# Rideable two-legged robot

## Who needs it and why
- Exhibition operators and theme parks want a walking machine that carries one person in an open seat.
- It walks, turns, strikes poses, reaches out and picks up props in front of an audience.

## The product
- A battery-powered robot with two legs, two arms with gripping hands, and a seat at the chest.
- Yearly volume: 5.

## Targets
- Rider up to 100 kg (1,000 N on the seat), plus 5 kg in each hand.
- Carries all of this while standing on one foot.
- Height 2.1 m without the rider, within 5%.
- Mass 500 kg without the rider.
- Passes a 1.6 m wide doorway with its arms hanging.
- Grips an object at least 1.0 m from the shoulder.
- 30 minutes of show per charge, from a 72 V supply.
- 5,000 hours of slow walking before the joints are overhauled.

## Use and environment
- Indoors, dry, on flat and level hall floors.
- Must not scratch painted or vinyl floors.
- One overhead hoist must be able to lift the whole machine.

## Safety
- The rider, people standing near, and a helper at a distance must each be able to stop it.
- Emergency stops to ISO 13850; stop functions to PL d of ISO 13849-1.
- A stop must not leave it standing on one leg.

## Shop and suppliers
- We are a special-machine builder with welding, sheet metal, printing, machining and electronics assembly. Regular suppliers cover castings, forgings, mouldings, gears, heat treatment, springs, foam, rubber, circuit boards and coatings.

---

## One foot carries everything

Standing on one foot with rider and hand loads is the governing case. My mass estimate is 134 kg for the trunk, 184 kg for each leg and 37 kg for each arm: 576 kg, already over target.

About the standing hip, the lifted leg acts at 0.45 m and the trunk, arms, rider and hand loads at 0.225 m: 184 × 0.45 + 318 × 0.225 = 154 kg m, or 1,510 N m. For a real stepping posture I estimate 1,640 N m. That number shapes the leg.

Each leg needs six axes: hip yaw, roll and pitch, knee, ankle pitch and roll. Each arm gets five and a grip. That makes 24.

## Choosing the leg joint

| Choice | Taken | Rejected, and why |
|---|---|---|
| Hip and knee reducer | Cycloidal, 222 mm drum | Size 45 strain wave unit: rated 402 N m against 1,640 |
| Motor position | Beside the joint, 2:1 belt | On the joint axis, outboard: reaches 483 mm from the robot's middle, into the path of the hand, whose grip motor reaches in to 411 |
| Joint support | 20 mm tongue between two side plates | Overhung on the reducer: its bearings alone would take the sideways moment |
| Foot | 330 mm wide, active balance | A foot wider than the 450 mm hip spacing meets its neighbour |
| Shoulder pitch motor | Inside the trunk | Outboard: 132 mm more a side takes 1.37 m to 1.63 m, too wide for the door |

A tongue enters the middle of each pitch drum. The reducer sits on one face, and a stub axle with a 6014 bearing on the other. That bearing lies in the plane of the side plate, so its load does not bend the plate. Its load is an estimated 9 kN, 15 kN at peak, against a static rating of 31 kN.

The hip tongue's neck is 144 × 20 mm and takes the roll moment in torsion: 1,640,000 / (0.304 × 144 × 20²) = 94 MPa, and 171 MPa at the 3,000 N m peak. 6061-T6 yields in shear at about 160 MPa, so this calls for 7075-T6. Fatigue from 5,000 hours of steps, with the notches at its holes, has still to be worked out.

## Torque, axis by axis

Belt joints give motor torque × 2 × ratio × 0.8. Hip roll and ankles turn slowly, so their reducers may carry more than at 15 rpm: 1,225 × (15/5)^0.3 = 1,703 N m, and 834 for the small size.

| Axis | Holds, N m (estimate) | Rated / peak | Motor gives, or unit used |
|---|---|---|---|
| Hip roll | 1,640 | 1,700 / 3,000 | 8 × 2 × 161 × 0.8 = 2,061 |
| Hip pitch | to be measured | 1,200 / 2,400 | as knee |
| Knee | 910 | 1,200 / 2,400 | 6.4 × 2 × 121 × 0.8 = 1,239 |
| Ankle pitch | 700, with the weight over the sole's middle | 830 / 1,500 | 4.8 × 2 × 121 × 0.8 = 929 |
| Ankle roll | 820 | 830 / 1,500 | 3.3 × 2 × 161 × 0.8 = 850 |
| Hip yaw | turning only | 400 / 880 | strain wave 45 |
| Shoulder pitch | 190 | 400 / 880 | strain wave 45 |
| Shoulder roll | 150 | 175 / 480 | strain wave 32 |
| Arm twist | 70 | 85 / 225 | strain wave 25 |
| Elbow | 70 | 175 / 480 | strain wave 32 |
| Wrist | 5 kg up to 0.49 m off axis | 24 / 54 | strain wave 17 |

Fourteen M10 screws hold each large output by friction: 14 × 38 kN × 0.15 × 0.065 m = 5,190 N m. The hip roll's brake can hold 15 × 2 × 161 = 4,830. The 7% between them rests on an assumed friction, to be measured on degreased faces.

The yaw unit only turns the leg. A separate crossed roller ring under the pelvis takes the tilt, an estimated 1,850 N m of a static rating of 10,000.

## A thigh that resists twist

With the thigh 25° forward, the hip roll moment twists it by 1,640 × sin 25° = 693 N m. Two open plates would rack. Front rails, cross bars and a 12 mm back therefore close the 12 mm side plates to a box. Dowels carry the rails' shear, and the screws clamp.

## Hands and feet

A 20 N m gear motor drives fingers and thumb through 19 and 34 teeth: 35.8 N m, half to each side. At 273 mm the tips pinch with 66 N. At a friction of 0.8, two faces hold 105 N; a 5 kg object weighs 49 N. Grippers are sized for at least twice the weight, 98 N, and a 15 N m motor would hold only 79. Gear losses leave 34 N m and so 100 N, and the friction is assumed: the pads must prove it on real props before release. The gear motor is 42 mm thick and can't be thicker, as the finger hubs lie close beside it.

Each foot stands on four toes, with a 10 kN load cell in each, so the controller knows where the load lies. Steel shoes spread the load, and rubber pads touch the floor.

## Making five a year

Casting patterns and moulds would not pay at this volume. Structural pieces are cut from plate and bar, with most inside corners at 7 mm radius or more for a stiff cutter.

| Pieces | Material | Process |
|---|---|---|
| Tongues, yokes, thigh and shank side plates | 7075-T6 | milled |
| Stub axles, roll discs, rotor shafts | 7075-T6 | turned, milled |
| Joint drums, motor housings | 6061-T6 | turned, milled |
| Trunk, soles, arm plates, hands | 6061-T6 | milled |
| Seat skins, bay panels, back and thigh covers, belt guards | 5052-H32 | laser cut, bent where needed |
| Toe axles | 42CrMo4 | turned |
| Grip gears | 16MnCr5 | turned, hobbed, case-hardened |
| Shoes | wear steel 450 HB | laser cut |
| Bearing retainers; tubes for arm feeds | stainless 304 | laser cut; sawn |
| Cushions; floor and finger pads | foam; NBR | cut from sheet |
| Encoder and safety boards | FR4 | etched, assembled |

Reducers, motors, brakes, bearings, belts, drives, battery and safety controller are bought.

## Power, cables and stopping

The 72 V, 45 Ah pack holds 3.24 kWh, which allows a mean of 6.5 kW for 30 minutes. Each axis has its own drive near its motor, so one hybrid feed replaces many long leads. Leg feeds are 14 mm across and hang in free loops behind hip, knee and ankle. Arm feeds are 11 mm and pass through the hollow shoulder pitch and twist joints.

Stop buttons sit beside the rider, under the seat and on the back; a helper carries a radio stop. On a stop the computer first puts the foot down. Relays cut the brake supply after 1.5 s, and motor torque and main power go 0.3 s later.

## Building and servicing it

1. Fit the yaw units to the pelvis, then trunk sides, shelf with battery, top, chest and seat.
2. Bolt each yoke top with its gussets to its yaw ring. Build the leg aside, from yoke back to foot, and lift it between the gussets.
3. Bolt each shoulder and its roll link on. Build the arm aside, from twist joint to hand, and bolt it to the link.

At hip pitch, knee and ankle pitch, a new belt goes in through the opening under the drum's cap. Four keeper screws under it hold the joint together meanwhile. A jack screw from behind tensions the belt with the drum shut. Two M16 threads in the trunk top take eye bolts.

## Check against the brief

- **Rider and hand loads on one foot:** missed, as ankle roll needs more torque, and the seat a harness and more depth. The other joints are within ratings by estimate, except hip pitch, which is still open; to be tested. Ankle roll has 1% in hand and hip roll 4%. The reducers have more, since their ratings are mean torques and each leg stands alone half the time at most: 1,640 × 0.5^0.3 = 1,332 N m against 1,703 at hip roll, and 820 × 0.5^0.3 = 666 against 834 at ankle roll. The ankle roll's motor gives 850 N m for 820, which isn't enough on estimated masses: it needs more torque in the same length, as the shank comes close with the toes down, and the brake that leaves it makes room.
- **Height 2.1 m:** met with the arms lowered; 2.11 m upright, 2.12 m as the shoulder covers swing.
- **Mass 500 kg:** missed; about 576 kg, 15% over, and the changes I ask for here add more. The one-foot case leaves no cheap cure, so I ask the buyer: may it stay heavier, with a hoist to match?
- **Doorway 1.6 m:** met standing, at about 1.37 m over the elbow cable loops. That leaves 115 mm a side for the sway of each step, so walking through is to be tested.
- **Reach 1.0 m:** met; 475 + 375 + 280 = 1,130 mm to the grip.
- **30 minutes from 72 V:** voltage met, duration to be tested.
- **5,000 hours:** the cycloidal reducers are rated for 6,000, at a mean of 5 rpm in hip roll and ankles and 15 rpm in hip pitch and knee; to be tested. Belts are changed by running hours.
- **Floor, hoisting:** to be tested.
- **Stops:** rider, bystanders and helper each have one. ISO 13850 isn't met yet: the back button, 1,070 + 800 = 1,870 mm up, must come below 1,700, and it and the one under the seat need yellow backgrounds. PL d has to be calculated. One ordinary computer sets the foot down, and its failure can leave the robot on one leg; that needs a safety-rated second channel, then a test.

Weak spots:
- On one foot it tips sideways at about 2°, so losing power in mid-step means a fall. A fall-arrest line from a travelling hoist must follow it whenever it stands or walks; its anchors, and the way through doorways, have to be worked out. The model that follows lacks every change I ask for here, and isn't released until line, brakes, ankle roll, stops, joint limits, seat, grip pads and the hip tongue's fatigue are settled.
- The brakes sit ahead of the belts, so a broken belt frees its joint. They must move to the reducers' input shafts, with twice the torque, and close when a belt fails; room for them has to be worked out, and so has a new belt's way past them.
- Software, not stops, keeps the legs apart, and it halves the ankle's roll with the toes fully down. Bumpers or safety-rated joint limits must back it up.
- The seat is only 291 mm deep ahead of the backrest and has no harness. That needs solving before any ride: a harness anchored in the trunk, and a longer seat pan, its length tried with seated riders.

design.py (build123d, millimetres) builds the pieces and their assembly, and ends with product, the parts list, where each made piece names the folder of its shop programs. Its other words: bodies: what moves as one, the first standing still; joins: how the copies of a body hold; joints: a tree, each at 0 in the pose drawn; couples: gears, screws, belts and cables; cables: drawn only; order: each copy with the way it comes from, and how far; show: about six seconds of the product at work; carries: the load of its use; yearly: how many are made in a year; spec: the ratings, loads, sizes and flows of such a product; drives: what moves each axis; tools: tool points with their payload; balances: it walks, flies, swims or balances; tolerances: datums, sizes and fits that matter, by piece. Part 1 of 5:

FILE: design.py
"""Rideable two-legged robot: 24 driven axes, 2.1 m tall, about 576 kg against a target of 500.

It faces -x, and its left side is -y. Each limb is drawn once, as the left one, in the frames of its links."""

import math
from contextlib import contextmanager
from dataclasses import dataclass, replace
from functools import cache

from build123d import *


HERE = Location()
UP, DOWN, FORE, AFT, OUT, IN = (0, 0, 1), (0, 0, -1), (-1, 0, 0), (1, 0, 0), (0, -1, 0), (0, 1, 0)
STANDING = (Align.CENTER, Align.CENTER, Align.MIN)
HANGING = (Align.CENTER, Align.CENTER, Align.MAX)

# ---------------------------------------------------------------- skeleton

HIP_X, HIP_Y = 25, 225  # each hip in the trunk
YAW_X = 180  # the yaw axis stands behind the hip
THIGH = 470
SHANK = 400
ANKLE_DROP = 40  # from the ankle's pitch axis down to its roll axis
ANKLE_Z = 160  # roll axis above the floor
SHOULDER_X, SHOULDER_Y, SHOULDER_Z = 212, 512, 880
ROLL_DROP = 105  # from the shoulder's pitch axis down to its roll axis
UPPER_ARM = 475
FOREARM = 375
WRIST_Y = -13
GEAR_MODULE, PINION_TEETH, GEAR_TEETH = 1.5, 19, 34
FINGER_AT = (-26, -65)
THUMB_ANGLE, PINION_ANGLE = -42, 28  # of the other two shafts, seen from the finger shaft
STANCE_FOOT = Pos(0, -97, ANKLE_Z)

# Each joint runs its whole range. The controller keeps the legs apart and the heel off the thigh, and allows the ankle only half its roll with the toes fully down.
# joint: parent link, link, its origin in the parent, point of the axis from there, axis, range from upright, degrees a second
AXES = {
    "hip yaw": ("trunk", "yoke", (HIP_X, -HIP_Y, 0), (YAW_X, 0, 0), UP, (-25, 25), 60),
    "hip roll": ("yoke", "hip", (0, 0, 0), (0, 0, 0), FORE, (-15, 25), 60),
    "hip pitch": ("hip", "thigh", (0, 0, 0), (0, 0, 0), IN, (-20, 70), 90),
    "knee": ("thigh", "shank", (0, 0, -THIGH), (0, 0, 0), OUT, (0, 100), 120),
    "ankle pitch": ("shank", "ankle", (0, 0, -SHANK), (0, 0, 0), IN, (-25, 45), 90),
    "ankle roll": ("ankle", "foot", (0, 0, -ANKLE_DROP), (0, 0, 0), FORE, (-20, 20), 60),
    "shoulder pitch": ("trunk", "shoulder", (SHOULDER_X, -SHOULDER_Y, SHOULDER_Z), (0, 0, 0), IN, (-30, 120), 45),
    "shoulder roll": ("shoulder", "arm root", (0, 0, 0), (0, 0, -ROLL_DROP), FORE, (0, 80), 45),
    "arm twist": ("arm root", "upper arm", (0, 0, 0), (0, 0, 0), UP, (-60, 60), 60),
    "elbow": ("upper arm", "forearm", (0, 0, -UPPER_ARM), (0, 0, 0), IN, (0, 110), 60),
    "wrist": ("forearm", "hand", (0, WRIST_Y, -FOREARM), (0, 0, 0), UP, (-90, 90), 90),
    "grip": ("hand", "fingers", (0, 0, 0), (FINGER_AT[0], 0, FINGER_AT[1]), IN, (-4, 70), 60),
}
POSE = {
    "left": {"hip yaw": -6, "hip roll": -9.5, "hip pitch": 21.5, "knee": 29, "ankle pitch": 11.5, "ankle roll": 9, "shoulder pitch": -3, "elbow": 12.5},
    "right": {"hip yaw": -4, "hip roll": 18, "hip pitch": 22, "knee": 44, "ankle pitch": 26, "ankle roll": -17, "shoulder pitch": 14, "shoulder roll": 2, "elbow": 5},
}

# ---------------------------------------------------------------- fits and screws

PLAY = 0.04  # a pilot in its bore, on the diameter
WIDE_PLAY = 0.2  # a large pilot in a milled plate
BOND = 0.05  # a bonded seat
TIGHT = 0.02  # a press fit
SLIP = 0.03  # a dowel in the piece that comes off
FAR_SLIP, DOWEL_POSITION = 0.05, 0.04  # the same for dowels that lie far apart, and the zone for their holes
DOWEL, SHANK_DOWEL, RAIL_DOWEL, SMALL_DOWEL, COVER_DOWEL = (10, 28), (8, 24), (6, 20), (6, 16), (4, 12)
RACE_FIT = 0.014  # a rolling bearing's tight seat, k5 or N7
RUN = 0.4  # between the moving parts of a bought unit
LEAD_IN = 0.6
CUTTER_R = 7  # inside corners of milled outlines
SEAM = (1.5, 1)  # width and depth of a line round a turned piece
PITCH = {3: 0.5, 4: 0.7, 5: 0.8, 6: 1, 8: 1.25, 10: 1.5, 16: 2}
CLEARANCE = {3: 3.4, 4: 4.5, 5: 5.5, 6: 6.6, 8: 9, 10: 11}
COUNTERBORE = {3: 6.5, 4: 8.2, 5: 9.8, 6: 11, 8: 14.5, 10: 17.5}
CAP_HEAD = {3: 5.5, 4: 7, 5: 8.5, 6: 10, 8: 13, 10: 16}  # ISO 4762
BUTTON_HEAD = {3: 5.7, 4: 7.6, 5: 9.5, 6: 10.5, 8: 14, 10: 17.5}  # ISO 7380
HEX_KEY = {3: 2.5, 4: 3, 5: 4, 6: 5, 8: 6, 10: 8}
LENGTHS = (6, 8, 10, 12, 16, 20, 25, 30, 35, 40, 45, 50, 55, 60, 65, 70, 80, 90, 100)


def many(value):
    return value if isinstance(value, (tuple, list)) else (value,)


def grid(xs, ys, zs):
    return [(x, y, z) for x in many(xs) for y in many(ys) for z in many(zs)]


def pair(half, middle=0):
    return (middle - half, middle + half)


def polar(r, angle, centre=(0, 0)):
    return (centre[0] + r * math.cos(math.radians(angle)), centre[1] + r * math.sin(math.radians(angle)))


def ring(diameter, angles, z, centre=(0, 0)):
    """Points on a bolt circle; a number of holes in place of angles spaces them evenly, astride the x axis."""
    angles = [(k + 0.5) * 360 / angles for k in range(angles)] if isinstance(angles, int) else angles
    return [(*polar(diameter / 2, a, centre), z) for a in angles]


def frame(origin, z_dir, x_dir=None):
    return Plane(origin, x_dir=x_dir or (AFT if abs(Vector(z_dir).X) < 0.3 else UP), z_dir=z_dir).location


class Screws:
    """Like screws that enter at the spots, heads toward `out`, and pass `grip` mm of work before their thread."""

    def __init__(self, d, out, spots, grip, sunk=0, button=False, length=None):
        self.d, self.out, self.spots, self.grip, self.sunk, self.button = d, out, spots, grip, sunk, button
        self.length = length or min(LENGTHS, key=lambda n: abs(n - (grip - sunk + 1.75 * d)))
        self.name = f"{'Button' if button else 'Cap'} screw M{d}x{self.length}"
        self.depth = sunk + self.length - grip + 2 * PITCH[d]  # of the thread

    def places(self, below=0, at=HERE):
        return [at * frame(spot, self.out) * Pos(0, 0, -below) for spot in self.spots]

    def opposite(self):
        """The same screws from the other side of the plane y = 0."""
        return Screws(self.d, flip(self.out), [flip(p) for p in self.spots], self.grip, self.sunk, self.button, self.length)

    def threads(self):
        ends = zip(self.places(self.grip), self.places(self.grip + self.depth))
        return [{"male": False, "d": self.d, "pitch": PITCH[self.d], "from": tuple(a.position), "to": tuple(b.position)} for a, b in ends]


class Dowels:
    """Like pins across a joint face at the spots. They are tight in the piece behind it, and stand `proud` toward `out`."""

    def __init__(self, size, out, spots, proud):
        (self.d, self.length), self.out, self.spots, self.proud = size, out, spots, proud
        self.name = f"Dowel {self.d}x{self.length}"

    def places(self, at=HERE):
        return [at * frame(spot, self.out) for spot in self.spots]

    def opposite(self):
        return Dowels((self.d, self.length), flip(self.out), [flip(p) for p in self.spots], self.proud)


def flip(v):
    x, y, z = v
    return (x, -y, z)


def drill(*sets, at=HERE):
    """Clearance holes and counterbores in the piece being built; `at` leads from the screws' frame to the piece's."""
    for s in sets:
        with Locations(*s.places(0, at)):
            Cylinder(CLEARANCE[s.d] / 2, s.grip, align=HANGING, mode=Mode.SUBTRACT)
            if s.sunk:
                Cylinder(COUNTERBORE[s.d] / 2, s.sunk, align=HANGING, mode=Mode.SUBTRACT)


def tap(*sets, at=HERE, through=0):
    """Blind threads with their core holes, or threads through a wall of that thickness."""
    for s in sets:
        with Locations(*s.places(s.grip, at)):
            Cylinder(s.d / 2, through or s.depth, align=HANGING, mode=Mode.SUBTRACT)
            if not through:
                Cylinder(round(s.d - PITCH[s.d] + 0.01, 1) / 2, s.depth + 2 * PITCH[s.d], align=HANGING, mode=Mode.SUBTRACT)


def blind_hole(diameter, depth, at):
    with Locations(at):
        Cylinder(diameter / 2, depth, align=STANDING, mode=Mode.SUBTRACT)
    with Locations(at * Pos(0, 0, depth)):  # the drill's point
        Cone(diameter / 2, 0, 0.3 * diameter, align=STANDING, mode=Mode.SUBTRACT)


def ream_tight(*sets, at=HERE):
    for s in sets:
        for place in s.places(at):
            blind_hole(s.d - TIGHT, s.length - s.proud + 1.5, place * Rot(180, 0, 0))


def ream_slip(*sets, at=HERE, play=SLIP):
    for s in sets:
        for place in s.places(at):
            blind_hole(s.d + play, s.proud + 1.5, place)


def bore(diameter, depth, spot, way):
    with Locations(frame(spot, way)):
        Cylinder(diameter / 2, depth, align=STANDING, mode=Mode.SUBTRACT)


def block(xs, ys, zs, mode=Mode.ADD):
    with Locations((sum(xs) / 2, sum(ys) / 2, sum(zs) / 2)):
        Box(abs(xs[1] - xs[0]), abs(ys[1] - ys[0]), abs(zs[1] - zs[0]), mode=mode)


def side(y):
    """A sketch plane in x and z; it extrudes outward, toward -y."""
    return Plane.XZ.offset(-y)


def across(x):
    """A sketch plane in y and z; it extrudes aft."""
    return Plane.YZ.offset(x)


def level(z):
    return Plane.XY.offset(z)


def outline(points, mode=Mode.ADD):
    area = sum(a[0] * b[1] - b[0] * a[1] for a, b in zip(points, [*points[1:], points[0]]))
    Polygon(*(points if area > 0 else points[::-1]), align=None, mode=mode)


def mirrored(half):
    """An outline that is symmetric about its first coordinate's zero."""
    return [*half, *[(-u, v) for u, v in half[::-1]]]


def disc(diameter, centre=(0, 0), mode=Mode.ADD):
    with Locations(centre):
        Circle(diameter / 2, mode=mode)


def window(us, vs, r=CUTTER_R, mode=Mode.SUBTRACT):
    with Locations((sum(us) / 2, sum(vs) / 2)):
        RectangleRounded(abs(us[1] - us[0]), abs(vs[1] - vs[0]), r, mode=mode)


def slot(a, b, width, mode=Mode.SUBTRACT):
    with Locations(((a[0] + b[0]) / 2, (a[1] + b[1]) / 2)):
        SlotCenterToCenter(math.dist(a, b), width, rotation=math.degrees(math.atan2(b[1] - a[1], b[0] - a[0])), mode=mode)


def wrapped(*circles):
    """The face inside a band laid counter-clockwise round the circles (x, y, r)."""
    runs = []
    for (x1, y1, r1), (x2, y2, r2) in zip(circles, [*circles[1:], circles[0]]):
        normal = math.degrees(math.atan2(y2 - y1, x2 - x1) - math.acos((r1 - r2) / math.hypot(x2 - x1, y2 - y1)))
        runs.append((polar(r1, normal, (x1, y1)), polar(r2, normal, (x2, y2))))
    edges = []
    for (a, b), (c, _) in zip(runs, [*runs[1:], runs[0]]):
        edges += [Edge.make_line(a, b), Edge.make_tangent_arc(b, Vector(b) - Vector(a), c)]
    return Face(Wire(edges))


def corners(sketch, inside):
    """The inside or the outside corners of a sketch's outline."""
    face, found = sketch.face(), []
    for vertex in face.vertices():
        point, near = Vector(vertex), []
        for edge in face.edges():
            near += [edge.position_at(abs(end - 0.3 / edge.length)) for end in (0, 1) if (edge.position_at(end) - point).length < 1e-4]
        middle = sum(near, Vector()) / len(near)
        if len(near) == 2 and (middle - point).length > 0.01 and not edge_is_seam(face, point) and face.is_inside(middle) != inside:
            found.append(vertex)
    return found


def edge_is_seam(face, point):
    return any(edge.is_closed and (edge.position_at(0) - point).length < 1e-4 for edge in face.edges())


def blend(sketch, r=CUTTER_R, inside=True):
    fillet(corners(sketch, inside), r)


def turned(points, lead_in=LEAD_IN):
    """The half section (radius, z) of a turned piece, with a lead-in on each square outside corner."""
    with BuildSketch(Plane.XZ) as section:
        outline(points)
        if lead_in:
            chamfer([v for v in corners(section, False) if v.X > 0], lead_in)
    return section.sketch


def sleeve(inner, outer, z0, z1):
    return [(inner / 2, z0), (outer / 2, z0), (outer / 2, z1), (inner / 2, z1)]


def seam(diameter, z):
    revolve(turned(sleeve(diameter - 2 * SEAM[1], diameter + 2, *pair(SEAM[0] / 2, z)), 0), Axis.Z, mode=Mode.SUBTRACT)


def other_hand(part):
    with BuildPart() as twin:
        add(mirror(part, Plane.XZ, mode=Mode.PRIVATE))
    return twin.part


class Wall:
    """A flat wall between two side plates. Its outer face runs from a to b (x, z), counter-clockwise round the box."""

    def __init__(self, a, b, ys, thick, screws):
        self.a, self.ys, self.thick, self.length = a, ys, thick, round(math.dist(a, b))
        angle = math.degrees(math.atan2(b[1] - a[1], b[0] - a[0]))
        self.at = Pos(a[0], 0, a[1]) * Rot(0, -angle, 0)
        along = [12 + k * (self.length - 24) / (screws - 1) for k in range(screws)]
        self.points = [(self.at * Pos(u, 0, thick / 2)).position for u in along]

    def spots(self, y):
        return [(p.X, y, p.Z) for p in self.points]

    def build(self, *sets):
        block((0, self.length), self.ys, (0, self.thick))
        tap(*sets, at=self.at.inverse())


# ---------------------------------------------------------------- belt-driven cycloidal joints of the legs


@dataclass(frozen=True)
class Cycloidal:
    """Reducer and motor of a leg joint. The output face lies on z = 0, the case above it, the motor toward +x."""

    size: int
    case: float
    pilot: float
    flange: float  # from the output face to the case's seat
    face: float
    output_circle: float
    case_circle: float
    screw: int
    ratio: int
    rated: int  # for 6000 hours at a mean of 15 rpm
    kilograms: float
    drum: float
    plate_y: float  # inner faces of the link's side plates
    plate: float
    cap: float
    motor: float
    motor_length: float
    motor_circle: float
    motor_rating: str
    motor_kilograms: float
    label: str
    roll_plate: float = 0  # the upright plate that carries a roll drive


LARGE = Cycloidal(125, 221, 176, 48, 160, 130, 200, 10, 121, 1225, 13.9, 222, 114, 12, 13, 110, 200, 130, "3.3 kW, 6.4 N m, 5000 rpm, 50 A, brake 15 N m", 6.6, "Large")
SMALL = Cycloidal(60, 183, 146, 40, 130, 104, 165, 8, 121, 600, 8.9, 184, 102, 10, 20, 100, 180, 115, "1.85 kW, 4.8 N m, 3700 rpm, 29 A, brake 9 N m", 5.6, "Small")
HIP_ROLL = replace(LARGE, ratio=161, motor_length=220, motor_rating="3.3 kW, 8 N m, 4000 rpm, 50 A, brake 15 N m", motor_kilograms=7.7, label="Large roll", roll_plate=30)
ANKLE_ROLL = replace(SMALL, ratio=161, motor_length=135, motor_rating="1.15 kW, 3.3 N m, 3300 rpm, 18 A, brake 6 N m", motor_kilograms=3.8, label="Small roll", roll_plate=25)
SIZES, ROLLS = (LARGE, SMALL), (HIP_ROLL, ANKLE_ROLL)
TONGUE = 20
CASE_HOLES = [k * 360 / 16 for k in range(16)]  # of a reducer
CASE_ANGLES = [CASE_HOLES[k] for k in (0, 3, 4, 5, 8, 11, 12, 13)]  # the screws of a drum's cap
KEEPER_ANGLES = CASE_HOLES[2::4]
YOKE_ANGLES = [CASE_HOLES[k] for k in (1, 6, 10, 15)]  # the hip roll's in their place, which leave both necks of the yoke back solid
# A reducer's output is centred by its pilot, clocked by two dowels and held by its screws: M10 at 38 kN each, on degreased faces. By friction of 0.15, the
# fourteen of a large one hold 5190 N m, against a peak of 3000 and a brake of 4830; the eight of a small one hold 2370, against 1500 and 2180.
OUTPUT_ANGLES = {LARGE.size: [angle for angle in CASE_HOLES if angle % 180], SMALL.size: (30, 60, 120, 150, 210, 240, 300, 330)}
PIN_ANGLES, PIN_PLAY = pair(79), 0.4
RECESS, RECESS_DEPTH = 50, 6  # pilot in the reducer's output face
PILOT_LENGTH = 24
MOTOR_PILOT, MOTOR_PILOT_LENGTH, MOTOR_FLANGE = 95, 3, 18
MOTOR_TAIL, MOTOR_TAIL_LENGTH = 80, 35  # the encoder's cap; the brake lies in the square frame
MOTOR_CORNER, KEY_CORNER = 12, 30  # chamfers of the frame; the second leaves room for a screw and its key
MOTOR_SOCKETS = (55, 25)  # power and signal socket of a pitch motor, from the frame's end
MOTOR_PLATE, MOTOR_PLATE_X, PULLEY_WAY = 12, 60, 66  # a pitch motor's plate and its rear edge
INPUT_SHAFT, MOTOR_SHAFT, KEY, KEY_RISE = 24, 19, 6, 2.5
BELT_PITCH, BELT_WIDTH, BELT_TEETH, BELT_CENTRES = 8, 20, 76, 169.7  # HTD 608-8M-20
BELT_BACK, BELT_LAND = 1.55, 0.69
BELT_TOOTH = ((2.3, 0), (1.9, 1.8), (0.9, 3))  # half width and depth
WHEEL_TEETH, MOTOR_TEETH = 44, 22
PULLEY_Z, PULLEY_WIDTH, PULLEY_RIM = 25, 24, 1.5  # from the case's seat
WHEEL_TURN, MOTOR_TURN = 11 * 360 / WHEEL_TEETH, 5 * 360 / MOTOR_TEETH  # set screws face sideways
BELT_SLACKEN, BELT_TAKE_UP = 3, 1.5  # the motor's travel in its slots
TENSIONER, TENSIONER_EAR, JACK_SCREW = 10, 20, (6, 16)
TAIL_WAY, KEY_WAY = 90, 14  # in a link's inner plate, for a motor's cap and for the key to its screws
DRUM_SPIGOT, CAP_PLAY = 5, 0.08  # each half of a drum centres itself in its side plate
CAP_FLOOR, CAP_DIMPLE = 5, (22, 2)
STUB_FLANGE, STUB, STUB_BORE = 15, 80, 54
# The far bearing lies in the plane of the inner side plate, so that its load doesn't bend that plate. It takes 9 kN on one foot and 15 kN at the hip
# roll's peak, of a static rating of 31 kN. Its inner ring is clamped on the stub axle. Its outer ring is shut in between drum and cap, with more end
# play than ring, drum and plate scatter, so that the cap always seats on the plate.
FAR_BEARING, FAR_LIP, FAR_HUB = (70, 110, 20), 102, 124  # 6014
FAR_PROUD, FAR_END_PLAY = 2, 0.2  # it stands out of the plate and centres the cap
RETAINER = (STUB_BORE - 4, 78, 3)
WEB, DRUM_WALL, DRUM_SHELL, RIM_GAP = 16, 6, 4, 2
BELT_WAY = 105  # the drive drum's window
JOINT_RING = (76, 110, 8)
READER, READER_GAP = (12, 24, 9), 0.5
ROLL_DISC, ROLL_SLOT, ROLL_FLOOR, BELT_COVER = 50, 25, 12, 33
BELT_ROOM, COVER_TOP, COVER_RIM, COVER_BOSS = 36, 48, 6, 20
HIP_RING = (190, 222, 8)
HEEL_SEAM = -8
DRIVE_LARGE, DRIVE_SMALL = (100, 54, 28), (70, 40, 20)  # servo drives


def drum_end(c):
    return c.plate_y - TONGUE / 2


def far_z(c):
    """The far bearing's shoulder, from the tongue."""
    return drum_end(c) + c.plate + FAR_PROUD - FAR_BEARING[2]


def ring_z(c):
    return drum_end(c) - WEB - 1 - JOINT_RING[2]


def pulley_z(c):
    """A roll drive's belt runs behind its plate."""
    return max(PULLEY_Z, c.roll_plate)


def case_screws(c):
    top = drum_end(c) + c.plate + c.cap
    return Screws(c.screw, UP, ring(c.case_circle, CASE_ANGLES[1:], top), top - c.flange, c.screw + 0.3)


def short_screw(c):
    """The cap's eighth screw stands over the belt, and ends in the side plate."""
    top = drum_end(c) + c.plate + c.cap
    return Screws(c.screw, UP, ring(c.case_circle, CASE_ANGLES[:1], top), c.cap, c.screw + 0.3, length=min(n for n in LENGTHS if n >= c.cap))


def keeper_screws(c):
    """Under the cap: they hold plate, drum and reducer together while the cap is off for a new belt"""
    seat = drum_end(c) + c.plate
    return Screws(c.screw, UP, ring(c.case_circle, KEEPER_ANGLES, seat), seat - c.flange, length=10 * math.ceil((seat - c.flange + 1.5 * c.screw) / 10))


def far_screws(c):
    top = drum_end(c) + c.plate + c.cap
    return Screws(c.screw, UP, ring(c.case_circle, CASE_ANGLES, top), c.plate + c.cap, c.screw + 0.3)


def stub_screws(c):
    return Screws(10, DOWN, ring(c.output_circle, OUTPUT_ANGLES[c.size], -TONGUE - STUB_FLANGE), TONGUE + STUB_FLANGE)


def disc_screws(c):
    return Screws(10, DOWN, ring(c.output_circle, OUTPUT_ANGLES[c.size], -ROLL_DISC), ROLL_DISC, ROLL_DISC - TONGUE - STUB_FLANGE)


def output_dowels(c):
    """They bring the screw holes of a reducer's output in line, and have more play in it than its holes stray"""
    return Dowels(SMALL_DOWEL, UP, ring(c.output_circle, PIN_ANGLES, 0), SMALL_DOWEL[1] / 2)


def retainer_screws(c):
    return Screws(4, UP, ring((FAR_BEARING[0] + STUB_BORE) / 2, 6, far_z(c) + FAR_BEARING[2] + RETAINER[2]), RETAINER[2] + 0.5, button=True, length=12)


def neck_screws(c):
    return Screws(10, UP, grid((*pair(40), *pair(c.face / 2)), 0, 0), ROLL_DISC - ROLL_SLOT, 10.5)


def cover_screws(c):
    top = c.flange + c.roll_plate + BELT_COVER
    return Screws(5, UP, ring(c.case_circle, (*pair(79), *pair(145)), top) + ring(COVER_TOP + BELT_ROOM, pair(60), top, (BELT_CENTRES, 0)), BELT_COVER, button=True)


def roll_screws(c):
    """They hold a roll reducer on its plate, and stay tight while the cover is off for a new belt"""
    angles = CASE_ANGLES + (YOKE_ANGLES if c is HIP_ROLL else KEEPER_ANGLES)
    return Screws(c.screw, UP, ring(c.case_circle, angles, c.flange + c.roll_plate), c.roll_plate, c.screw + 0.3)


def motor_screws(c):
    """Of a roll motor, in its own frame."""
    return Screws(8, UP, ring(c.motor_circle, 4, c.roll_plate), c.roll_plate, c.roll_plate - MOTOR_PLATE)


def clamp_screws(c):
    """They pass a pitch motor's flange and the slots of its plate, and draw the tensioner against that plate"""
    grip = MOTOR_FLANGE + MOTOR_PLATE
    return Screws(8, DOWN, ring(c.motor_circle, 4, -MOTOR_FLANGE), grip, length=grip + TENSIONER)


def motor_at(c):
    return Pos(BELT_CENTRES, 0, c.flange)


def unit_screws(size, d=4, ear=4):
    """The two screws of a boxed unit that stands on z = 0."""
    return Screws(d, UP, grid(pair(size[0] / 2 - d - 1), 0, ear), ear, length=2 * d)


READER_SCREWS = Screws(3, UP, grid(0, pair(8), READER[2]), READER[2])
LEG_CABLE, ARM_FEED = 14, 11  # hybrid feeds
CLIP, CLIP_PITCH = (80, 12, 20), 17  # both halves
CLIP_SCREWS = Screws(4, UP, grid(pair(2 * CLIP_PITCH), 0, CLIP[2]), CLIP[2], button=True, length=30)
CLIP_AT = frame((0, -70, -ROLL_DISC), DOWN, IN)  # on the hip's roll disc
FAR_SIDE = Pos(0, 0, -TONGUE) * Rot(180, 0, 0)  # the support half of a drum, from the drive half
READER_ANGLE = 45


def reader_at(c):
    """A pitch joint's reader hangs on the web of its support drum."""
    return Pos(JOINT_RING[1] / 2 + READER_GAP + READER[0] / 2, 0, drum_end(c) - WEB) * Rot(180, 0, 0)


def motor_seat(c, at):
    """Slots for a roll motor, which slides to tension its belt."""
    screws = motor_screws(c)
    cuts = [((0, 0), MOTOR_PILOT + 0.2, 0, MOTOR_PILOT_LENGTH + 1), ((0, 0), PULLEY_WAY, 0, c.roll_plate)]
    for x, y, _ in screws.spots:
        cuts += [((x, y), CLEARANCE[screws.d], 0, c.roll_plate), ((x, y), COUNTERBORE[screws.d], c.roll_plate - screws.sunk, screws.sunk)]
    for (x, y), width, z, depth in cuts:
        with BuildSketch(Plane(at * Pos(0, 0, z))) as cut:
            slot((x - BELT_SLACKEN, y), (x + BELT_TAKE_UP, y), width, Mode.ADD)
        extrude(cut.sketch, depth, mode=Mode.SUBTRACT)


def aft_of(at):
    """1 or -1: the side of a pitch joint's y axis that looks aft."""
    return round(Plane(at).y_dir.X)


def motor_turn(c, at):
    """A pitch motor's sockets look forward."""
    return 0 if c in ROLLS else -90 * aft_of(at)


def jack_at(at, y):
    """A place on the axis of a pitch motor's jack screw, in the motor's frame."""
    return frame((0, aft_of(at) * y, MOTOR_PLATE / 2), (0, aft_of(at), 0))


def jack_seat(c, at):
    """Slots for a pitch motor. They slant by 45 degrees, so that a jack screw from behind drives the motor away from its drum"""
    aft, motor = aft_of(at), at * motor_at(c)
    with BuildSketch(Plane(motor)) as slots:
        for (x, y, _), width in (((0, 0, 0), MOTOR_PILOT + 0.2), *[(p, CLEARANCE[8]) for p in clamp_screws(c).spots]):
            ends = [(x + travel, y - aft * travel) for travel in (-BELT_SLACKEN, BELT_TAKE_UP)]
            if x * y * aft < 0:  # the two that lie in line with the pilot's slot open into it
                ends = [(0, 0), max(ends, key=lambda p: math.hypot(*p))]
            slot(*ends, width, Mode.ADD)
    extrude(slots.sketch, MOTOR_PLATE, mode=Mode.SUBTRACT)
    with Locations(motor * jack_at(at, MOTOR_PLATE_X)):
        Cylinder(JACK_SCREW[0] / 2, MOTOR_PLATE_X, align=HANGING, mode=Mode.SUBTRACT)


def tensioner(c):
    """The nut of a pitch motor's four screws. Its boss slides in the plate's slot, and takes the jack screw"""
    screws = clamp_screws(c)
    with BuildPart() as part:
        with BuildSketch(level(MOTOR_PLATE)) as sketch:
            disc(MOTOR_PILOT)
            for x, y, _ in screws.spots:
                slot((0, 0), (x, y), TENSIONER_EAR, Mode.ADD)
            blend(sketch)
        extrude(amount=TENSIONER)
        boss = MOTOR_PLATE - MOTOR_PILOT_LENGTH - 0.5
        with Locations((0, 0, MOTOR_PLATE)):
            Cylinder(MOTOR_PILOT / 2, boss, align=HANGING)
        bore(PULLEY_WAY + 10, boss + TENSIONER, (0, 0, MOTOR_PLATE + TENSIONER), DOWN)
        tap(screws, through=TENSIONER)
    return part.part


def keyed_shaft(d, z):
    with Locations((0, 0, z)):
        Cylinder(d / 2, PULLEY_WIDTH, align=STANDING)
    block((0, d / 2 + KEY_RISE), pair(KEY / 2), (z + 2, z + PULLEY_WIDTH - 2))


def make_reducer_case(c):
    top, room = c.flange + PILOT_LENGTH, c.face / 2 + RUN
    with BuildPart() as case:
        revolve(turned([(room, 1), (c.case / 2, 1), (c.case / 2, c.flange), (c.pilot / 2 - PLAY / 2, c.flange), (c.pilot / 2 - PLAY / 2, top),
                        (15 + RUN, top), (15 + RUN, top - 10), (room, top - 10)]), Axis.Z)
        tap(reducer_threads(c), through=reducer_threads(c).depth)
    return case.part


def reducer_threads(c):
    return Screws(c.screw, UP, ring(c.case_circle, CASE_HOLES, c.flange), 0, length=22)


def make_reducer_output(c):
    top = c.flange + PILOT_LENGTH - 10 - RUN
    with BuildPart() as output:
        revolve(turned([(0, RECESS_DEPTH), (RECESS / 2, RECESS_DEPTH), (RECESS / 2, 0), (c.face / 2, 0), (c.face / 2, top), (15 + RUN, top), (15 + RUN, 20), (0, 20)]), Axis.Z)
        tap(stub_screws(c), through=stub_screws(c).depth)
        ream_slip(output_dowels(c), play=PIN_PLAY)
    return output.part


def make_reducer_input(c):
    with BuildPart() as shaft:
        revolve(turned(sleeve(0, 30, 20 + RUN, c.flange + pulley_z(c))), Axis.Z)
        keyed_shaft(INPUT_SHAFT, c.flange + pulley_z(c))
    return shaft.part


def motor_socket(c, k):
    """Mouth and direction of a motor's power socket (0) or signal socket (1)."""
    if c in ROLLS:
        way = pair(1)[k]
        return (0, way * (MOTOR_TAIL / 2 + 10), MOTOR_TAIL_LENGTH / 2 - c.motor_length), (0, way, 0)
    return (c.motor / 2 + 3, 0, MOTOR_SOCKETS[k] + MOTOR_TAIL_LENGTH - c.motor_length), AFT


def make_servo_motor(c):
    body = c.motor_length - MOTOR_TAIL_LENGTH
    with BuildPart() as motor:
        with BuildSketch():
            RectangleRounded(c.motor, c.motor, 6)
        extrude(amount=-MOTOR_FLANGE)
        with BuildSketch(level(-MOTOR_FLANGE)) as stator:
            Rectangle(c.motor, c.motor)
            chamfer(stator.vertices(), MOTOR_CORNER if c in ROLLS else KEY_CORNER)
        extrude(amount=MOTOR_FLANGE - body)
        revolve(turned(sleeve(0, MOTOR_TAIL, -c.motor_length, -body + 2), 2), Axis.Z)
        Cylinder(MOTOR_PILOT / 2, MOTOR_PILOT_LENGTH, align=STANDING)
        with Locations(*[frame(*motor_socket(c, k)) for k in range(2)]):
            Cylinder(10, 14, align=HANGING)
        bore(24 + 2 * RUN, 60 + MOTOR_PILOT_LENGTH, (0, 0, MOTOR_PILOT_LENGTH), DOWN)
        if c in ROLLS:
            tap(motor_screws(c), through=motor_screws(c).depth)
        else:
            drill(clamp_screws(c))
    return motor.part


def make_servo_shaft(c):
    with BuildPart() as shaft:
        revolve(turned(sleeve(0, 24, -60 + RUN, pulley_z(c))), Axis.Z)
        keyed_shaft(MOTOR_SHAFT, pulley_z(c))
    return shaft.part


def pitch_radius(teeth):
    return teeth * BELT_PITCH / (2 * math.pi)


def make_pulley(teeth, shaft):
    r = pitch_radius(teeth) - BELT_LAND
    groove = [(r + 1, 2.9), (r - 2, 2.3), (r - 3.4, 1.1)]
    with BuildPart() as pulley:
        with BuildSketch():
            Circle(r)
            with PolarLocations(0, teeth):
                outline([*groove, *[(x, -y) for x, y in groove[::-1]]], Mode.SUBTRACT)
        extrude(amount=PULLEY_WIDTH)
        if teeth == MOTOR_TEETH:  # its flanges guide the belt, which slides onto the plain wheel from the side
            with Locations((0, 0, 0), (0, 0, PULLEY_WIDTH - PULLEY_RIM)):
                Cylinder(r + 3.5, PULLEY_RIM, align=STANDING)
        bore(shaft + TIGHT, PULLEY_WIDTH, (0, 0, 0), UP)
        block((0, shaft / 2 + KEY_RISE + 0.3), pair(KEY / 2 + 0.01), (0, PULLEY_WIDTH), Mode.SUBTRACT)
        bore(5, r, (0, 0, PULLEY_WIDTH / 2), AFT)
    return pulley.part


def belt_point(s, rise):
    """The point s along the upper half of the pitch line from behind the wheel, and `rise` outside it."""
    r1, r2 = pitch_radius(WHEEL_TEETH), pitch_radius(MOTOR_TEETH)
    lean = math.asin((r1 - r2) / BELT_CENTRES)
    wrap, run = r1 * (math.pi / 2 + lean), BELT_CENTRES * math.cos(lean)
    if s < wrap:
        return polar(r1 + rise, 180 - math.degrees(s / r1))
    if s < wrap + run:
        return polar(s - wrap, -math.degrees(lean), polar(r1 + rise, 90 - math.degrees(lean)))
    return polar(r2 + rise, 90 - math.degrees(lean + (s - wrap - run) / r2), (BELT_CENTRES, 0))


def make_belt():
    tooth = [*[(-u, h) for u, h in BELT_TOOTH], *BELT_TOOTH[::-1]]
    steps = [(k * BELT_PITCH + u, h) for k in range(BELT_TEETH // 2 + 1) for u, h in tooth][3:-3]
    upper = [belt_point(s, 0.15 - BELT_LAND - h) for s, h in steps]
    with BuildPart() as belt:
        with BuildSketch(level((PULLEY_WIDTH - BELT_WIDTH) / 2)):
            add(wrapped((0, 0, pitch_radius(WHEEL_TEETH) + BELT_BACK), (BELT_CENTRES, 0, pitch_radius(MOTOR_TEETH) + BELT_BACK)))
            outline([*upper, *[(x, -y) for x, y in upper[::-1]]], Mode.SUBTRACT)
        extrude(amount=BELT_WIDTH)
    return belt.part


def make_ring(inner, outer, width, lead_in=0.4):
    with BuildPart() as part:
        revolve(turned(sleeve(inner, outer, 0, width), lead_in), Axis.Z)
    return part.part


def make_bearing_ring(size, outer):
    """One ring of a sealed bearing; the inner one carries the seals, and the balls or rollers as a ridge in the outer one's groove"""
    d, big, width = size
    low, high = d / 2 + (big - d) / 6, big / 2 - (big - d) / 6
    groove, edges = high + (big - d) / 14, pair(width / 5, width / 2)
    with BuildPart() as part:
        if outer:
            revolve(turned(sleeve(2 * high, big, 0, width), 0.3), Axis.Z)
            revolve(turned(sleeve(2 * low, 2 * groove, *edges), 0), Axis.Z, mode=Mode.SUBTRACT)
        else:
            revolve(turned(sleeve(d, 2 * low, 0, width), 0.3), Axis.Z)
            revolve(turned(sleeve(2 * low - 1, 2 * high - 0.1, 0.7, width - 0.7), 0), Axis.Z)
            revolve(turned(sleeve(2 * low, 2 * groove - PLAY, edges[0] + PLAY, edges[1] - PLAY), 0), Axis.Z)
    return part.part


def make_clip():
    """One half of a clamp for three of the leg's cables, which run along y."""
    with BuildPart() as clip:
        with BuildSketch(side(CLIP[1] / 2)):
            window(pair(CLIP[0] / 2), (0, CLIP[2] / 2), 1, Mode.ADD)
            for x in (0, *pair(CLIP_PITCH)):
                disc(LEG_CABLE, (x, CLIP[2] / 2), Mode.SUBTRACT)
        extrude(amount=CLIP[1])
        drill(CLIP_SCREWS)
    return clip.part


def make_bearing_retainer():
    with BuildPart() as retainer:
        revolve(turned(sleeve(*RETAINER[:2], 0, RETAINER[2]), 0), Axis.Z)
        drill(retainer_screws(LARGE), at=Pos(0, 0, -far_z(LARGE) - FAR_BEARING[2]))
    return retainer.part


def make_reader():
    with BuildPart() as reader:
        Box(*READER, align=STANDING)
        chamfer(reader.edges().filter_by(Axis.Z), 1)
        drill(READER_SCREWS)
    return reader.part


def socket(size, k, v=0):
    """Mouth of socket k on top of a boxed unit, counted row by row."""
    count, rows = SOCKETS.get(size, (4, 1))
    return ((k % count - (count - 1) / 2) * (size[0] - 24) / count, v + (k // count - (rows - 1) / 2) * size[1] / rows, size[2] + 4)


def make_boxed_unit(size, d=4, ear=4):
    """A drive or other electric unit on a base with two ears, with keyed sockets on top."""
    (length, width, height), (count, rows) = size, SOCKETS.get(size, (4, 1))
    with BuildPart() as unit:
        with BuildSketch():
            RectangleRounded(length, width, 3)
        extrude(amount=ear)
        with BuildSketch():
            RectangleRounded(length - 4 * d - 4, width, 2)
        extrude(amount=height)
        with Locations(*[socket(size, k) for k in range(count * rows)]):
            Box(min((length - 24) / count - 2, 22), 14, 4, align=HANGING)
        drill(unit_screws(size, d, ear))
    return unit.part


def hollows(inner, outer, middles, half, z, depth):
    """Curved pockets between two diameters, each reaching `half` degrees either way from its middle"""
    with BuildSketch(level(z)) as sketch:
        for middle in middles:
            SlotArc(CenterArc((0, 0), (inner + outer) / 4, middle - half, 2 * half), (outer - inner) / 2)
    extrude(sketch.sketch, depth, dir=UP, mode=Mode.SUBTRACT)


def drive_drum(c):
    end, room, spigot = drum_end(c), (c.pilot + PLAY) / 2, (c.pilot - CAP_PLAY) / 2
    with BuildPart() as drum:
        revolve(turned([(room, c.flange), (c.drum / 2, c.flange), (c.drum / 2, end), (spigot, end), (spigot, end + DRUM_SPIGOT), (room - DRUM_SHELL, end + DRUM_SPIGOT),
                        (room - DRUM_SHELL, end - DRUM_SHELL), (room, end - DRUM_SHELL)]), Axis.Z)
        block((40, c.drum), pair(BELT_WAY / 2), (c.flange + PULLEY_Z - 1, end + DRUM_SPIGOT), Mode.SUBTRACT)
        hollows(c.pilot + DRUM_WALL, c.drum - DRUM_WALL, pair(22.5, 180), 10, c.flange, end - c.flange)
        drill(case_screws(c), keeper_screws(c))
    return drum.part


def support_drum(c):
    end, web, shoulder, top = drum_end(c), drum_end(c) - WEB, far_z(c), drum_end(c) + c.plate - 0.5
    race, rim, spigot = FAR_BEARING[1] / 2, c.drum / 2 - DRUM_SHELL, (c.pilot - CAP_PLAY) / 2
    with BuildPart() as drum:
        revolve(turned([(rim, RIM_GAP), (c.drum / 2, RIM_GAP), (c.drum / 2, end), (spigot, end), (spigot, end + DRUM_SPIGOT), (FAR_HUB / 2, end + DRUM_SPIGOT),
                        (FAR_HUB / 2, top), (race, top), (race, shoulder), (FAR_LIP / 2, shoulder), (FAR_LIP / 2, web), (rim, web)]), Axis.Z)
        if c is LARGE:
            hollows(FAR_HUB + 12, c.pilot - 12, range(45, 360, 90), 35, web + DRUM_WALL, WEB)
        tap(far_screws(c), through=WEB)
        for angle in pair(READER_ANGLE):  # the encoder's reader and the way for its lead, for a left and a right leg
            tap(READER_SCREWS, at=Rot(0, 0, angle) * reader_at(c))
            bore(7, DRUM_SHELL + 2, (*polar(rim - 1, angle), web - READER[2] / 2), (*polar(1, angle), 0))
    return drum.part


def cap_face(c):
    """The outside of a drum's cap, from its seat on the plate round to the axis."""
    seat, (dimple, depth) = drum_end(c) + c.plate, CAP_DIMPLE
    top = seat + c.cap
    return [(c.drum / 2, seat), (c.drum / 2, top), (dimple / 2, top), (dimple / 2, top - depth), (0, top - depth), (0, top - CAP_FLOOR)]


def drum_cap(c):
    seat, low, spigot = drum_end(c) + c.plate, drum_end(c) + DRUM_SPIGOT + 1, (c.pilot - CAP_PLAY) / 2
    with BuildPart() as cap:
        revolve(turned([*cap_face(c), (spigot - DRUM_SHELL, seat + c.cap - CAP_FLOOR), (spigot - DRUM_SHELL, low), (spigot, low), (spigot, seat)]), Axis.Z)
        drill(far_screws(c))
        for spot in keeper_screws(c).spots:  # room for their heads
            bore(COUNTERBORE[c.screw], c.screw + 0.5, spot, UP)
    return cap.part


def bearing_cap(c):
    seat, race = drum_end(c) + c.plate, (FAR_BEARING[1] + CAP_PLAY) / 2
    floor, lip = seat + c.cap - CAP_FLOOR, seat + FAR_PROUD + FAR_END_PLAY
    with BuildPart() as cap:
        revolve(turned([*cap_face(c), (FAR_LIP / 2, floor), (FAR_LIP / 2, lip), (race, lip), (race, seat)]), Axis.Z)
        hollows(FAR_HUB - 4, c.pilot, pair(90), 74, seat, floor - seat)
        drill(far_screws(c))
    return cap.part


def stub_axle(c):
    journal, spigot, seat = (FAR_BEARING[0] + RACE_FIT) / 2, (RECESS - PLAY) / 2, (JOINT_RING[0] - BOND) / 2
    rim, low, end = c.output_circle / 2 + 10, 1 - TONGUE - RECESS_DEPTH, far_z(c) + FAR_BEARING[2] - 0.5
    with BuildPart() as stub:
        revolve(turned([(20, low), (spigot, low), (spigot, 0), (rim, 0), (rim, STUB_FLANGE), (STUB / 2 + 2, STUB_FLANGE), (STUB / 2, STUB_FLANGE + 2),
                        (STUB / 2, ring_z(c)), (seat, ring_z(c)), (seat, far_z(c)), (journal, far_z(c)), (journal, end), (STUB_BORE / 2, end),
                        (STUB_BORE / 2, STUB_FLANGE), (20, STUB_FLANGE)]), Axis.Z)
        drill(stub_screws(c), at=FAR_SIDE.inverse())
        tap(retainer_screws(c))
    return stub.part


def roll_disc(c, ring_seat=0):
    spigot, r = (RECESS - PLAY) / 2, c.drum / 2
    rim = [(r, -HIP_RING[2]), (ring_seat / 2, -HIP_RING[2]), (ring_seat / 2, 0)] if ring_seat else [(r, 0)]
    with BuildPart() as part:
        revolve(turned([(16, -ROLL_DISC), (r, -ROLL_DISC), *rim, (spigot, 0), (spigot, RECESS_DEPTH - 1), (16, RECESS_DEPTH - 1)]), Axis.Z)
        block(pair(c.drum), pair(TONGUE / 2 + PLAY), (-ROLL_DISC, ROLL_SLOT - ROLL_DISC), Mode.SUBTRACT)
        hollows(c.output_circle + 24, round(ring_seat or c.drum) - 8, pair(90), 62, ROLL_FLOOR - ROLL_DISC, ROLL_DISC - ROLL_FLOOR)
        drill(disc_screws(c), neck_screws(c))
        ream_tight(output_dowels(c))
        if c is LARGE:
            hollows(RECESS + 8, c.output_circle - 26, pair(90), 45, ROLL_FLOOR - ROLL_DISC, ROLL_DISC - ROLL_FLOOR)
            for at in (CLIP_AT, other_side(CLIP_AT)):  # the cable clamp's threads, for a left and a right leg
                tap(CLIP_SCREWS, at=at)
        else:
            seam(c.drum, HEEL_SEAM)
    return part.part


def roll_drive_at(c):
    return Pos(70, 0, c.flange + c.roll_plate + BELT_COVER)


def belt_cover(c):
    seat = c.flange + c.roll_plate
    with BuildPart() as cover:
        with BuildSketch(level(seat)):
            add(wrapped((0, 0, c.drum / 2), (BELT_CENTRES, 0, COVER_TOP)))
        extrude(amount=BELT_COVER)
        with BuildSketch(level(seat)):  # the belt's room, with a boss round four of the six screws
            add(wrapped((0, 0, c.drum / 2 - COVER_RIM - CUTTER_R), (BELT_CENTRES, 0, BELT_ROOM - CUTTER_R)))
            for x, y, _ in cover_screws(c).spots[:4]:
                disc(COVER_BOSS + 2 * CUTTER_R, (x, y), Mode.SUBTRACT)
            offset(amount=CUTTER_R)
        extrude(amount=BELT_COVER - 5, mode=Mode.SUBTRACT)
        drill(cover_screws(c))
        tap(unit_screws(DRIVE_LARGE), at=roll_drive_at(c), through=5)
        if c is ANKLE_ROLL:
            tap(unit_screws(AMPLIFIER), at=HEEL_AT.inverse() * AMPLIFIER_AT, through=5)
    return cover.part


def roll_seat(c, at):
    """What a roll drive needs of the upright plate that carries it."""
    with Locations(at * Pos(0, 0, c.flange)):
        Cylinder((c.pilot + WIDE_PLAY) / 2, c.roll_plate, align=STANDING, mode=Mode.SUBTRACT)
    motor_seat(c, at * motor_at(c))
    drill(roll_screws(c), at=at)
    tap(cover_screws(c), at=at)


def pitch_at(z, toward):
    """The drive half of a pitch joint's drum in a link, with the motor up or down from it."""
    return frame((0, -TONGUE / 2, z), OUT, toward)


TONGUE_AT = pitch_at(0, UP)


def make_large_drive_drum():
    return drive_drum(LARGE)


def make_small_drive_drum():
    return drive_drum(SMALL)


def make_large_support_drum():
    return support_drum(LARGE)


def make_small_support_drum():
    return support_drum(SMALL)


def make_large_drum_cap():
    return drum_cap(LARGE)


def make_small_drum_cap():
    return drum_cap(SMALL)


def make_large_bearing_cap():
    return bearing_cap(LARGE)


def make_small_bearing_cap():
    return bearing_cap(SMALL)


def make_large_tensioner():
    return tensioner(LARGE)


def make_small_tensioner():
    return tensioner(SMALL)


def make_large_stub_axle():
    return stub_axle(LARGE)


def make_small_stub_axle():
    return stub_axle(SMALL)


def make_large_roll_disc():
    return roll_disc(LARGE, HIP_RING[0] - BOND)


def make_small_roll_disc():
    return roll_disc(SMALL)


def make_large_belt_cover():
    return belt_cover(HIP_ROLL)


def make_small_belt_cover():
    return belt_cover(ANKLE_ROLL)


# ---------------------------------------------------------------- hollow strain wave joints


@dataclass(frozen=True)
class Wave:
    """A joint on a hollow strain wave unit. The flange seats on z = 0, the output looks up, the motor hangs below."""

    size: int
    ratio: int
    rated: int
    peak: int
    at_joint: tuple  # rated and peak N m that motor and reducer give together
    grams: tuple  # case, output, input
    flange: float
    flange_thick: float
    flange_circle: float
    flange_screws: tuple  # size and number
    body: float
    depth: float
    out_z: float
    output: float
    output_circle: float
    output_screws: tuple
    shaft: float
    hollow: float
    hub: float
    hub_circle: float
    hub_screw: int
    low: float  # the input's end
    stator: float
    stack: float
    stator_bore: float
    rotor_bore: float
    winding: float
    motor_rating: str
    motor_grams: tuple
    wall: float  # of the link, between reducer and motor housing
    housing: tuple  # outside of the motor housing: diameters, and where each ends
    brake: tuple  # diameter, length, N m

    @property
    def collar(self):
        return self.shaft + 5

    @property
    def stack_z(self):
        return self.low - 2 - self.stack

    @property
    def brake_z(self):
        return self.stack_z - self.winding - 6.5

    @property
    def ring_z(self):
        """The face of the motor's magnet ring; the output's ring faces the other side of the board."""
        return self.brake_z - self.brake[1] - 1 - MOTOR_HUB

    @property
    def board_z(self):
        return self.ring_z - RING_GAP - BOARD

    @property
    def end(self):
        return self.board_z - CAP

    @property
    def case(self):
        return self.stator + 14


BOARD = 1.6
W45 = Wave(45, 160, 402, 882, (400, 880), (5870, 2000, 590), 195, 16, 180, (6, 12), 160, 44, 32, 134, 100, (8, 8), 62, 52, 70, 61, 4, -52,
           115, 25, 87, 72, 6.5, "4.3 N m, 1900 rpm, 15 A", (920, 340), 40, ((195, -54),), (84, 18, 4))
W32 = Wave(32, 160, 178, 484, (175, 480), (2530, 900, 270), 147, 11, 132, (5, 8), 115, 32.5, 25, 97, 72, (5, 16), 44, 36, 54, 45, 4, -39.5,
           85, 13, 65, 54, 5.5, "1.4 N m, 3600 rpm, 9 A", (330, 98), 10, ((147, -19), (120, -36)), (72, 14, 2.2))
W25 = Wave(25, 160, 87, 229, (85, 225), (1500, 420, 130), 115, 9, 102, (4, 8), 90, 27.5, 21, 76, 57, (4, 12), 35, 29, 42, 35.5, 3, -33.5,
           70, 10, 53, 43, 5, "0.75 N m, 5200 rpm, 7 A", (190, 55), 0, ((126, -76),), (52, 14, 1.2))

W17 = Wave(17, 100, 24, 54, (24, 54), (720, 200, 80), 84, 7, 74, (3, 6), 64, 28.5, 20, 54, 40, (3, 8), 24, 19, 33, 27, 3, -35.5,
           60, 10, 43, 33, 5, "0.5 N m, 5400 rpm, 5 A", (135, 44), 10, ((84, -35),), (52, 14, 1.2))
# By friction of 0.15, the screws of the four outputs hold 1300, 690, 305 and 84 N m.
HIGH_TORQUE = (W32, W25)  # the same outside as the standard series, with 30% more torque
ENCODER_BOARD = (15.5, 56)
TUBE, FEED_TUBE = (14, 11), (14, 13)  # the second is of stainless steel, and leaves an arm's feed room to twist
FEED_WAVES = (W45, W25)
JOURNAL, JOURNAL_FLAT, JOURNAL_SHOULDER = 20, 9, 21.2  # the flat drives the brake's hub
THIN_BEARING = (JOURNAL, 27, 4)  # 6704
POLE, POLE_PAIRS, TRACK_SPACING = 1.28, 32, 3.6  # iC-MU: master track 26.1 across, nonius track 18.9
SENSOR_R = POLE * POLE_PAIRS / math.pi - TRACK_SPACING / 2
SENSOR_HEIGHT = 0.9
RING_GAP = SENSOR_HEIGHT + 0.4  # from the board to a ring
MAGNET_RING = (15, 30, 1.5)
HUB_RIM, MOTOR_HUB, OUTPUT_HUB, HUB_SHOULDER = 32, 8.5, 14.5, 3  # lengths from the ring's face
HUB_SET_SCREW = (3, 3)
CAP, CAP_PILOT = 10, 2
LEAD_HOLES = (5.5, 10.5)  # the second passes the board's plug, and the key for the motor hub's set screw
BOARD_HOLES = ring(48, (60, 180, 300), 0)
BRAKE_PLUG = (24, 120)  # radius and angle
SPIGOT, SPIGOT_LENGTH = 30, 19  # on the size 32 cap, for the elbow's far bearing
TWIST_FLAT, TWIST_SEAM, ROLL_LINK = 58, -50, 16
CLUSTER = ring(30, range(0, 360, 60), 0) + [(0, 0, 0)]  # seven screws between roll link and twist housing
CLUSTER_Z = -58


def flange_screws(w):
    (d, count), grip = w.flange_screws, w.flange_thick + w.wall
    return Screws(d, UP, ring(w.flange_circle, count, w.flange_thick), grip, length=min(n for n in LENGTHS if n >= grip + 1.5 * d))


def output_screws(w, plate, sunk=0, button=False):
    return Screws(w.output_screws[0], UP, ring(w.output_circle, w.output_screws[1], w.out_z + plate), plate, sunk, button)


def output_threads(w):
    return Screws(w.output_screws[0], UP, ring(w.output_circle, w.output_screws[1], w.out_z), 0, length=2.3 * w.output_screws[0])


def hub_screws(w):
    length = min(n for n in LENGTHS if n >= w.stack + 2 + w.hub_screw)
    grip = max(w.stack + 2, length - 1.5 * w.hub_screw)
    return Screws(w.hub_screw, DOWN, ring(w.hub_circle, 4, w.low - grip), grip, length=length)


def brake_screws(w):
    return Screws(3, DOWN, ring(w.brake[0] - 9, (60, 180, 300), w.brake_z - w.brake[1]), w.brake[1], w.brake[1] - 7.5, length=12)


def board_screws(w):
    return Screws(3, UP, [(x, y, w.board_z + BOARD) for x, y, _ in BOARD_HOLES], BOARD, length=6)


def cap_screws(w):
    return Screws(3, DOWN, ring(w.case - 7, 4, w.end), CAP - CAP_PILOT, button=True, length=16)


CLUSTER_SCREWS = Screws(6, FORE, [(-TWIST_FLAT - ROLL_LINK, u, CLUSTER_Z + v) for u, v, _ in CLUSTER], ROLL_LINK, 6.3)
CLUSTER_DOWELS = Dowels(SMALL_DOWEL, FORE, [(-TWIST_FLAT, u, CLUSTER_Z + v) for u, v, _ in ring(44, (*pair(30), *pair(150)), 0)], 8)  # 5.5 kN each at the roll's peak


def wave_seat(w, at):
    """The reducer's bore and screw holes in the wall that carries it."""
    with Locations(at):
        Cylinder((w.body + WIDE_PLAY) / 2, w.wall, align=HANGING, mode=Mode.SUBTRACT)
    drill(flange_screws(w), at=at)


def wave_output(w, screws, at):
    """Pilot bore and screw holes in the plate that a reducer turns."""
    with Locations(at * Pos(0, 0, w.out_z)):
        Cylinder(w.collar / 2, screws.grip, align=STANDING, mode=Mode.SUBTRACT)
    drill(screws, at=at)


def make_wave_case(w):
    r, room, hole = (w.body - PLAY) / 2, w.output / 2 + RUN, w.shaft / 2 + RUN
    with BuildPart() as case:
        revolve(turned([(hole, -w.depth), (r, -w.depth), (r, 0), (w.flange / 2, 0), (w.flange / 2, w.flange_thick), (r, w.flange_thick),
                        (r, w.out_z - 1), (room, w.out_z - 1), (room, 2), (hole, 2)]), Axis.Z)
        with Locations(*ring(w.flange_circle, w.flange_screws[1], 0)):
            Cylinder(CLEARANCE[w.flange_screws[0]] / 2, w.flange_thick, align=STANDING, mode=Mode.SUBTRACT)
    return case.part


def make_wave_output(w):
    hole, seat = w.shaft / 2 + RUN, w.out_z - 5
    with BuildPart() as output:
        revolve(turned([(hole, 2 + RUN), (w.output / 2, 2 + RUN), (w.output / 2, w.out_z), (w.collar / 2, w.out_z), (w.collar / 2, seat), (hole, seat)], 0.4), Axis.Z)
        tap(output_threads(w), through=output_threads(w).depth)
    return output.part


def make_wave_input(w):
    step = -w.depth - RUN
    with BuildPart() as shaft:
        revolve(turned([(w.hollow / 2, w.low), (w.hub / 2, w.low), (w.hub / 2, step), (w.shaft / 2, step), (w.shaft / 2, w.out_z - 6), (w.hollow / 2, w.out_z - 6)], 0.4), Axis.Z)
        tap(hub_screws(w), through=hub_screws(w).depth)
    return shaft.part


def make_stator(w):
    outer, inner, top = w.stator / 2, w.stator_bore / 2, w.stack_z + w.stack
    with BuildPart() as stator:
        revolve(turned([(inner, w.stack_z), (inner + 1.3, w.stack_z), (inner + 1.3, w.stack_z - w.winding), (outer - 2.5, w.stack_z - w.winding), (outer - 2.5, w.stack_z),
                        (outer, w.stack_z), (outer, top), (outer - 2.5, top), (outer - 2.5, top + w.winding), (inner + 1.3, top + w.winding), (inner + 1.3, top), (inner, top)]), Axis.Z)
    return stator.part


def make_rotor(w):
    with BuildPart() as rotor:
        revolve(turned(sleeve(w.rotor_bore, w.stator_bore - 1.2, w.stack_z - 1, w.stack_z + w.stack), 0.3), Axis.Z)
    return rotor.part


def make_brake(w):
    r, top, low, hub = w.brake[0] / 2, w.brake_z, w.brake_z - w.brake[1], JOURNAL / 2 + 2 + RUN
    with BuildPart() as brake:
        revolve(turned([(hub, low), (r, low), (r, top), (hub, top), (hub, top - 2), (r - 9, top - 2), (r - 9, top - 5), (hub, top - 5)], 0.3), Axis.Z)
        drill(brake_screws(w))
    return brake.part


def make_brake_disc(w):
    r, top, low, hub = w.brake[0] / 2 - 9 - RUN, w.brake_z, w.ring_z + MOTOR_HUB + 0.1, JOURNAL / 2 + 2
    with BuildPart() as part:
        revolve(turned([(JOURNAL / 2, low), (hub, low), (hub, top - 4.8), (r, top - 4.8), (r, top - 2.2), (hub, top - 2.2), (hub, top - 1), (JOURNAL / 2, top - 1)], 0.3), Axis.Z)
        block((JOURNAL_FLAT + PLAY / 2, JOURNAL / 2 + 0.5), pair(5), (low, top - 1))
    return part.part


def ring_recess(hole):
    """The end of a hub, which centres a magnet ring whose face lies on z = 0."""
    seat = (MAGNET_RING[1] + BOND) / 2
    return [(hole, MAGNET_RING[2]), (seat, MAGNET_RING[2]), (seat, 0.5), (HUB_RIM / 2, 0.5)]


def hub_screw_at(length, seat):
    """The head of the set screw near a hub's end, whose tip bears at the radius `seat`."""
    return frame((seat + HUB_SET_SCREW[1], 0, length - 3), AFT)


def make_motor_hub():
    hole = ENCODER_BOARD[0] / 2
    with BuildPart() as hub:
        revolve(turned([*ring_recess(hole), (HUB_RIM / 2, MOTOR_HUB), (JOURNAL / 2, MOTOR_HUB), (JOURNAL / 2, HUB_SHOULDER), (hole, HUB_SHOULDER)], 0.3), Axis.Z)
        bore(HUB_SET_SCREW[0], HUB_RIM / 2, hub_screw_at(MOTOR_HUB, 0).position, AFT)
    return hub.part


def make_output_hub():
    hole, race, neck, back = (TUBE[0] + BOND) / 2, (JOURNAL + RACE_FIT) / 2, (JOURNAL - 0.2) / 2, HUB_SHOULDER - 0.5
    step = HUB_SHOULDER + THIN_BEARING[2] + 0.5
    with BuildPart() as hub:
        revolve(turned([*ring_recess(hole), (HUB_RIM / 2, back), (JOURNAL_SHOULDER / 2, back), (JOURNAL_SHOULDER / 2, HUB_SHOULDER), (race, HUB_SHOULDER),
                        (race, step), (neck, step + 2), (neck, OUTPUT_HUB), (hole, OUTPUT_HUB)], 0.2), Axis.Z)
        bore(HUB_SET_SCREW[0], HUB_RIM / 2, hub_screw_at(OUTPUT_HUB, 0).position, AFT)
    return hub.part


def lead_holes(w):
    """Heights of the ways for the motor's lead and for the lead of brake and encoders."""
    return w.stack_z - w.winding / 2 - 0.5, w.ring_z + 3.5


def motor_housing(w):
    low, seat, steps, z = w.board_z - CAP_PILOT, (w.stator + BOND) / 2, [], -w.wall
    for diameter, end in (*w.housing, (w.case, low)):
        steps += [(diameter / 2, z), (diameter / 2, end)]
        z = end
    hole, floor = THIN_BEARING[1] / 2, w.brake_z + 5
    with BuildPart() as housing:
        revolve(turned([*steps, (w.stator / 2, low), (w.stator / 2, w.brake_z), (hole, w.brake_z), (hole, floor), (seat - 1.8, floor), (seat - 1.8, w.stack_z),
                        (seat, w.stack_z), (seat, -w.depth - 1), (w.body / 2, -w.depth - 1), (w.body / 2, -w.wall)], 0.5), Axis.Z)
        thick = -w.housing[0][1] - w.wall
        tap(flange_screws(w), through=thick if thick < 15 else 0)
        tap(brake_screws(w), through=5)
        tap(cap_screws(w))
        for d, z in zip(LEAD_HOLES, lead_holes(w)):
            bore(d, w.flange / 2 - seat + 10, (seat - 3, 0, z), AFT)
        if w is W25:  # the roll link is screwed and dowelled to its side
            seam(w.housing[0][0], TWIST_SEAM)
            block((-w.flange, -TWIST_FLAT), pair(w.flange), (low, 0), Mode.SUBTRACT)
            tap(CLUSTER_SCREWS)
            ream_tight(CLUSTER_DOWELS)
    return housing.part


def rotor_shaft(w):
    seat, journal, hole, end = (w.rotor_bore - BOND) / 2, (JOURNAL - PLAY) / 2, TUBE[0] / 2 + 0.75, w.low - hub_screws(w).grip
    spigot, race, shoulder, tip = (w.hollow - PLAY) / 2, (JOURNAL + RACE_FIT) / 2, w.brake_z + 0.5 + THIN_BEARING[2], w.ring_z + HUB_SHOULDER
    with BuildPart() as shaft:
        revolve(turned([(hole, w.low + 3), (spigot, w.low + 3), (spigot, w.low), (seat + 2, w.low), (seat + 2, w.low - 2), (seat, w.low - 2), (seat, end),
                        (JOURNAL_SHOULDER / 2, end), (JOURNAL_SHOULDER / 2, shoulder), (race, shoulder), (race, w.brake_z + 0.5), (journal, w.brake_z - 0.5),
                        (journal, tip), (hole, tip)], 0.3), Axis.Z)
        block((JOURNAL_FLAT, JOURNAL), pair(JOURNAL), (tip, w.brake_z - 1), Mode.SUBTRACT)
        drill(hub_screws(w))
    return shaft.part


def tube_collar(w):
    seat, rim, low, top = (TUBE[0] + BOND) / 2, (w.collar - PLAY) / 2, w.out_z - 5, w.out_z + 4
    mouth = [(0, top), (0, top - 2), (seat, top - 2)] if w is W32 else [(seat, top)]  # shut against dust where no cable passes
    with BuildPart() as collar:
        revolve(turned([(seat, low), (rim, low), (rim, top), *mouth], 0.5), Axis.Z)
    return collar.part


def cable_tube(w):
    with BuildPart() as tube:
        revolve(turned(sleeve((FEED_TUBE if w in FEED_WAVES else TUBE)[1], TUBE[0], w.board_z - RING_GAP - OUTPUT_HUB, w.out_z + (1.5 if w is W32 else 4)), 0), Axis.Z)
    return tube.part
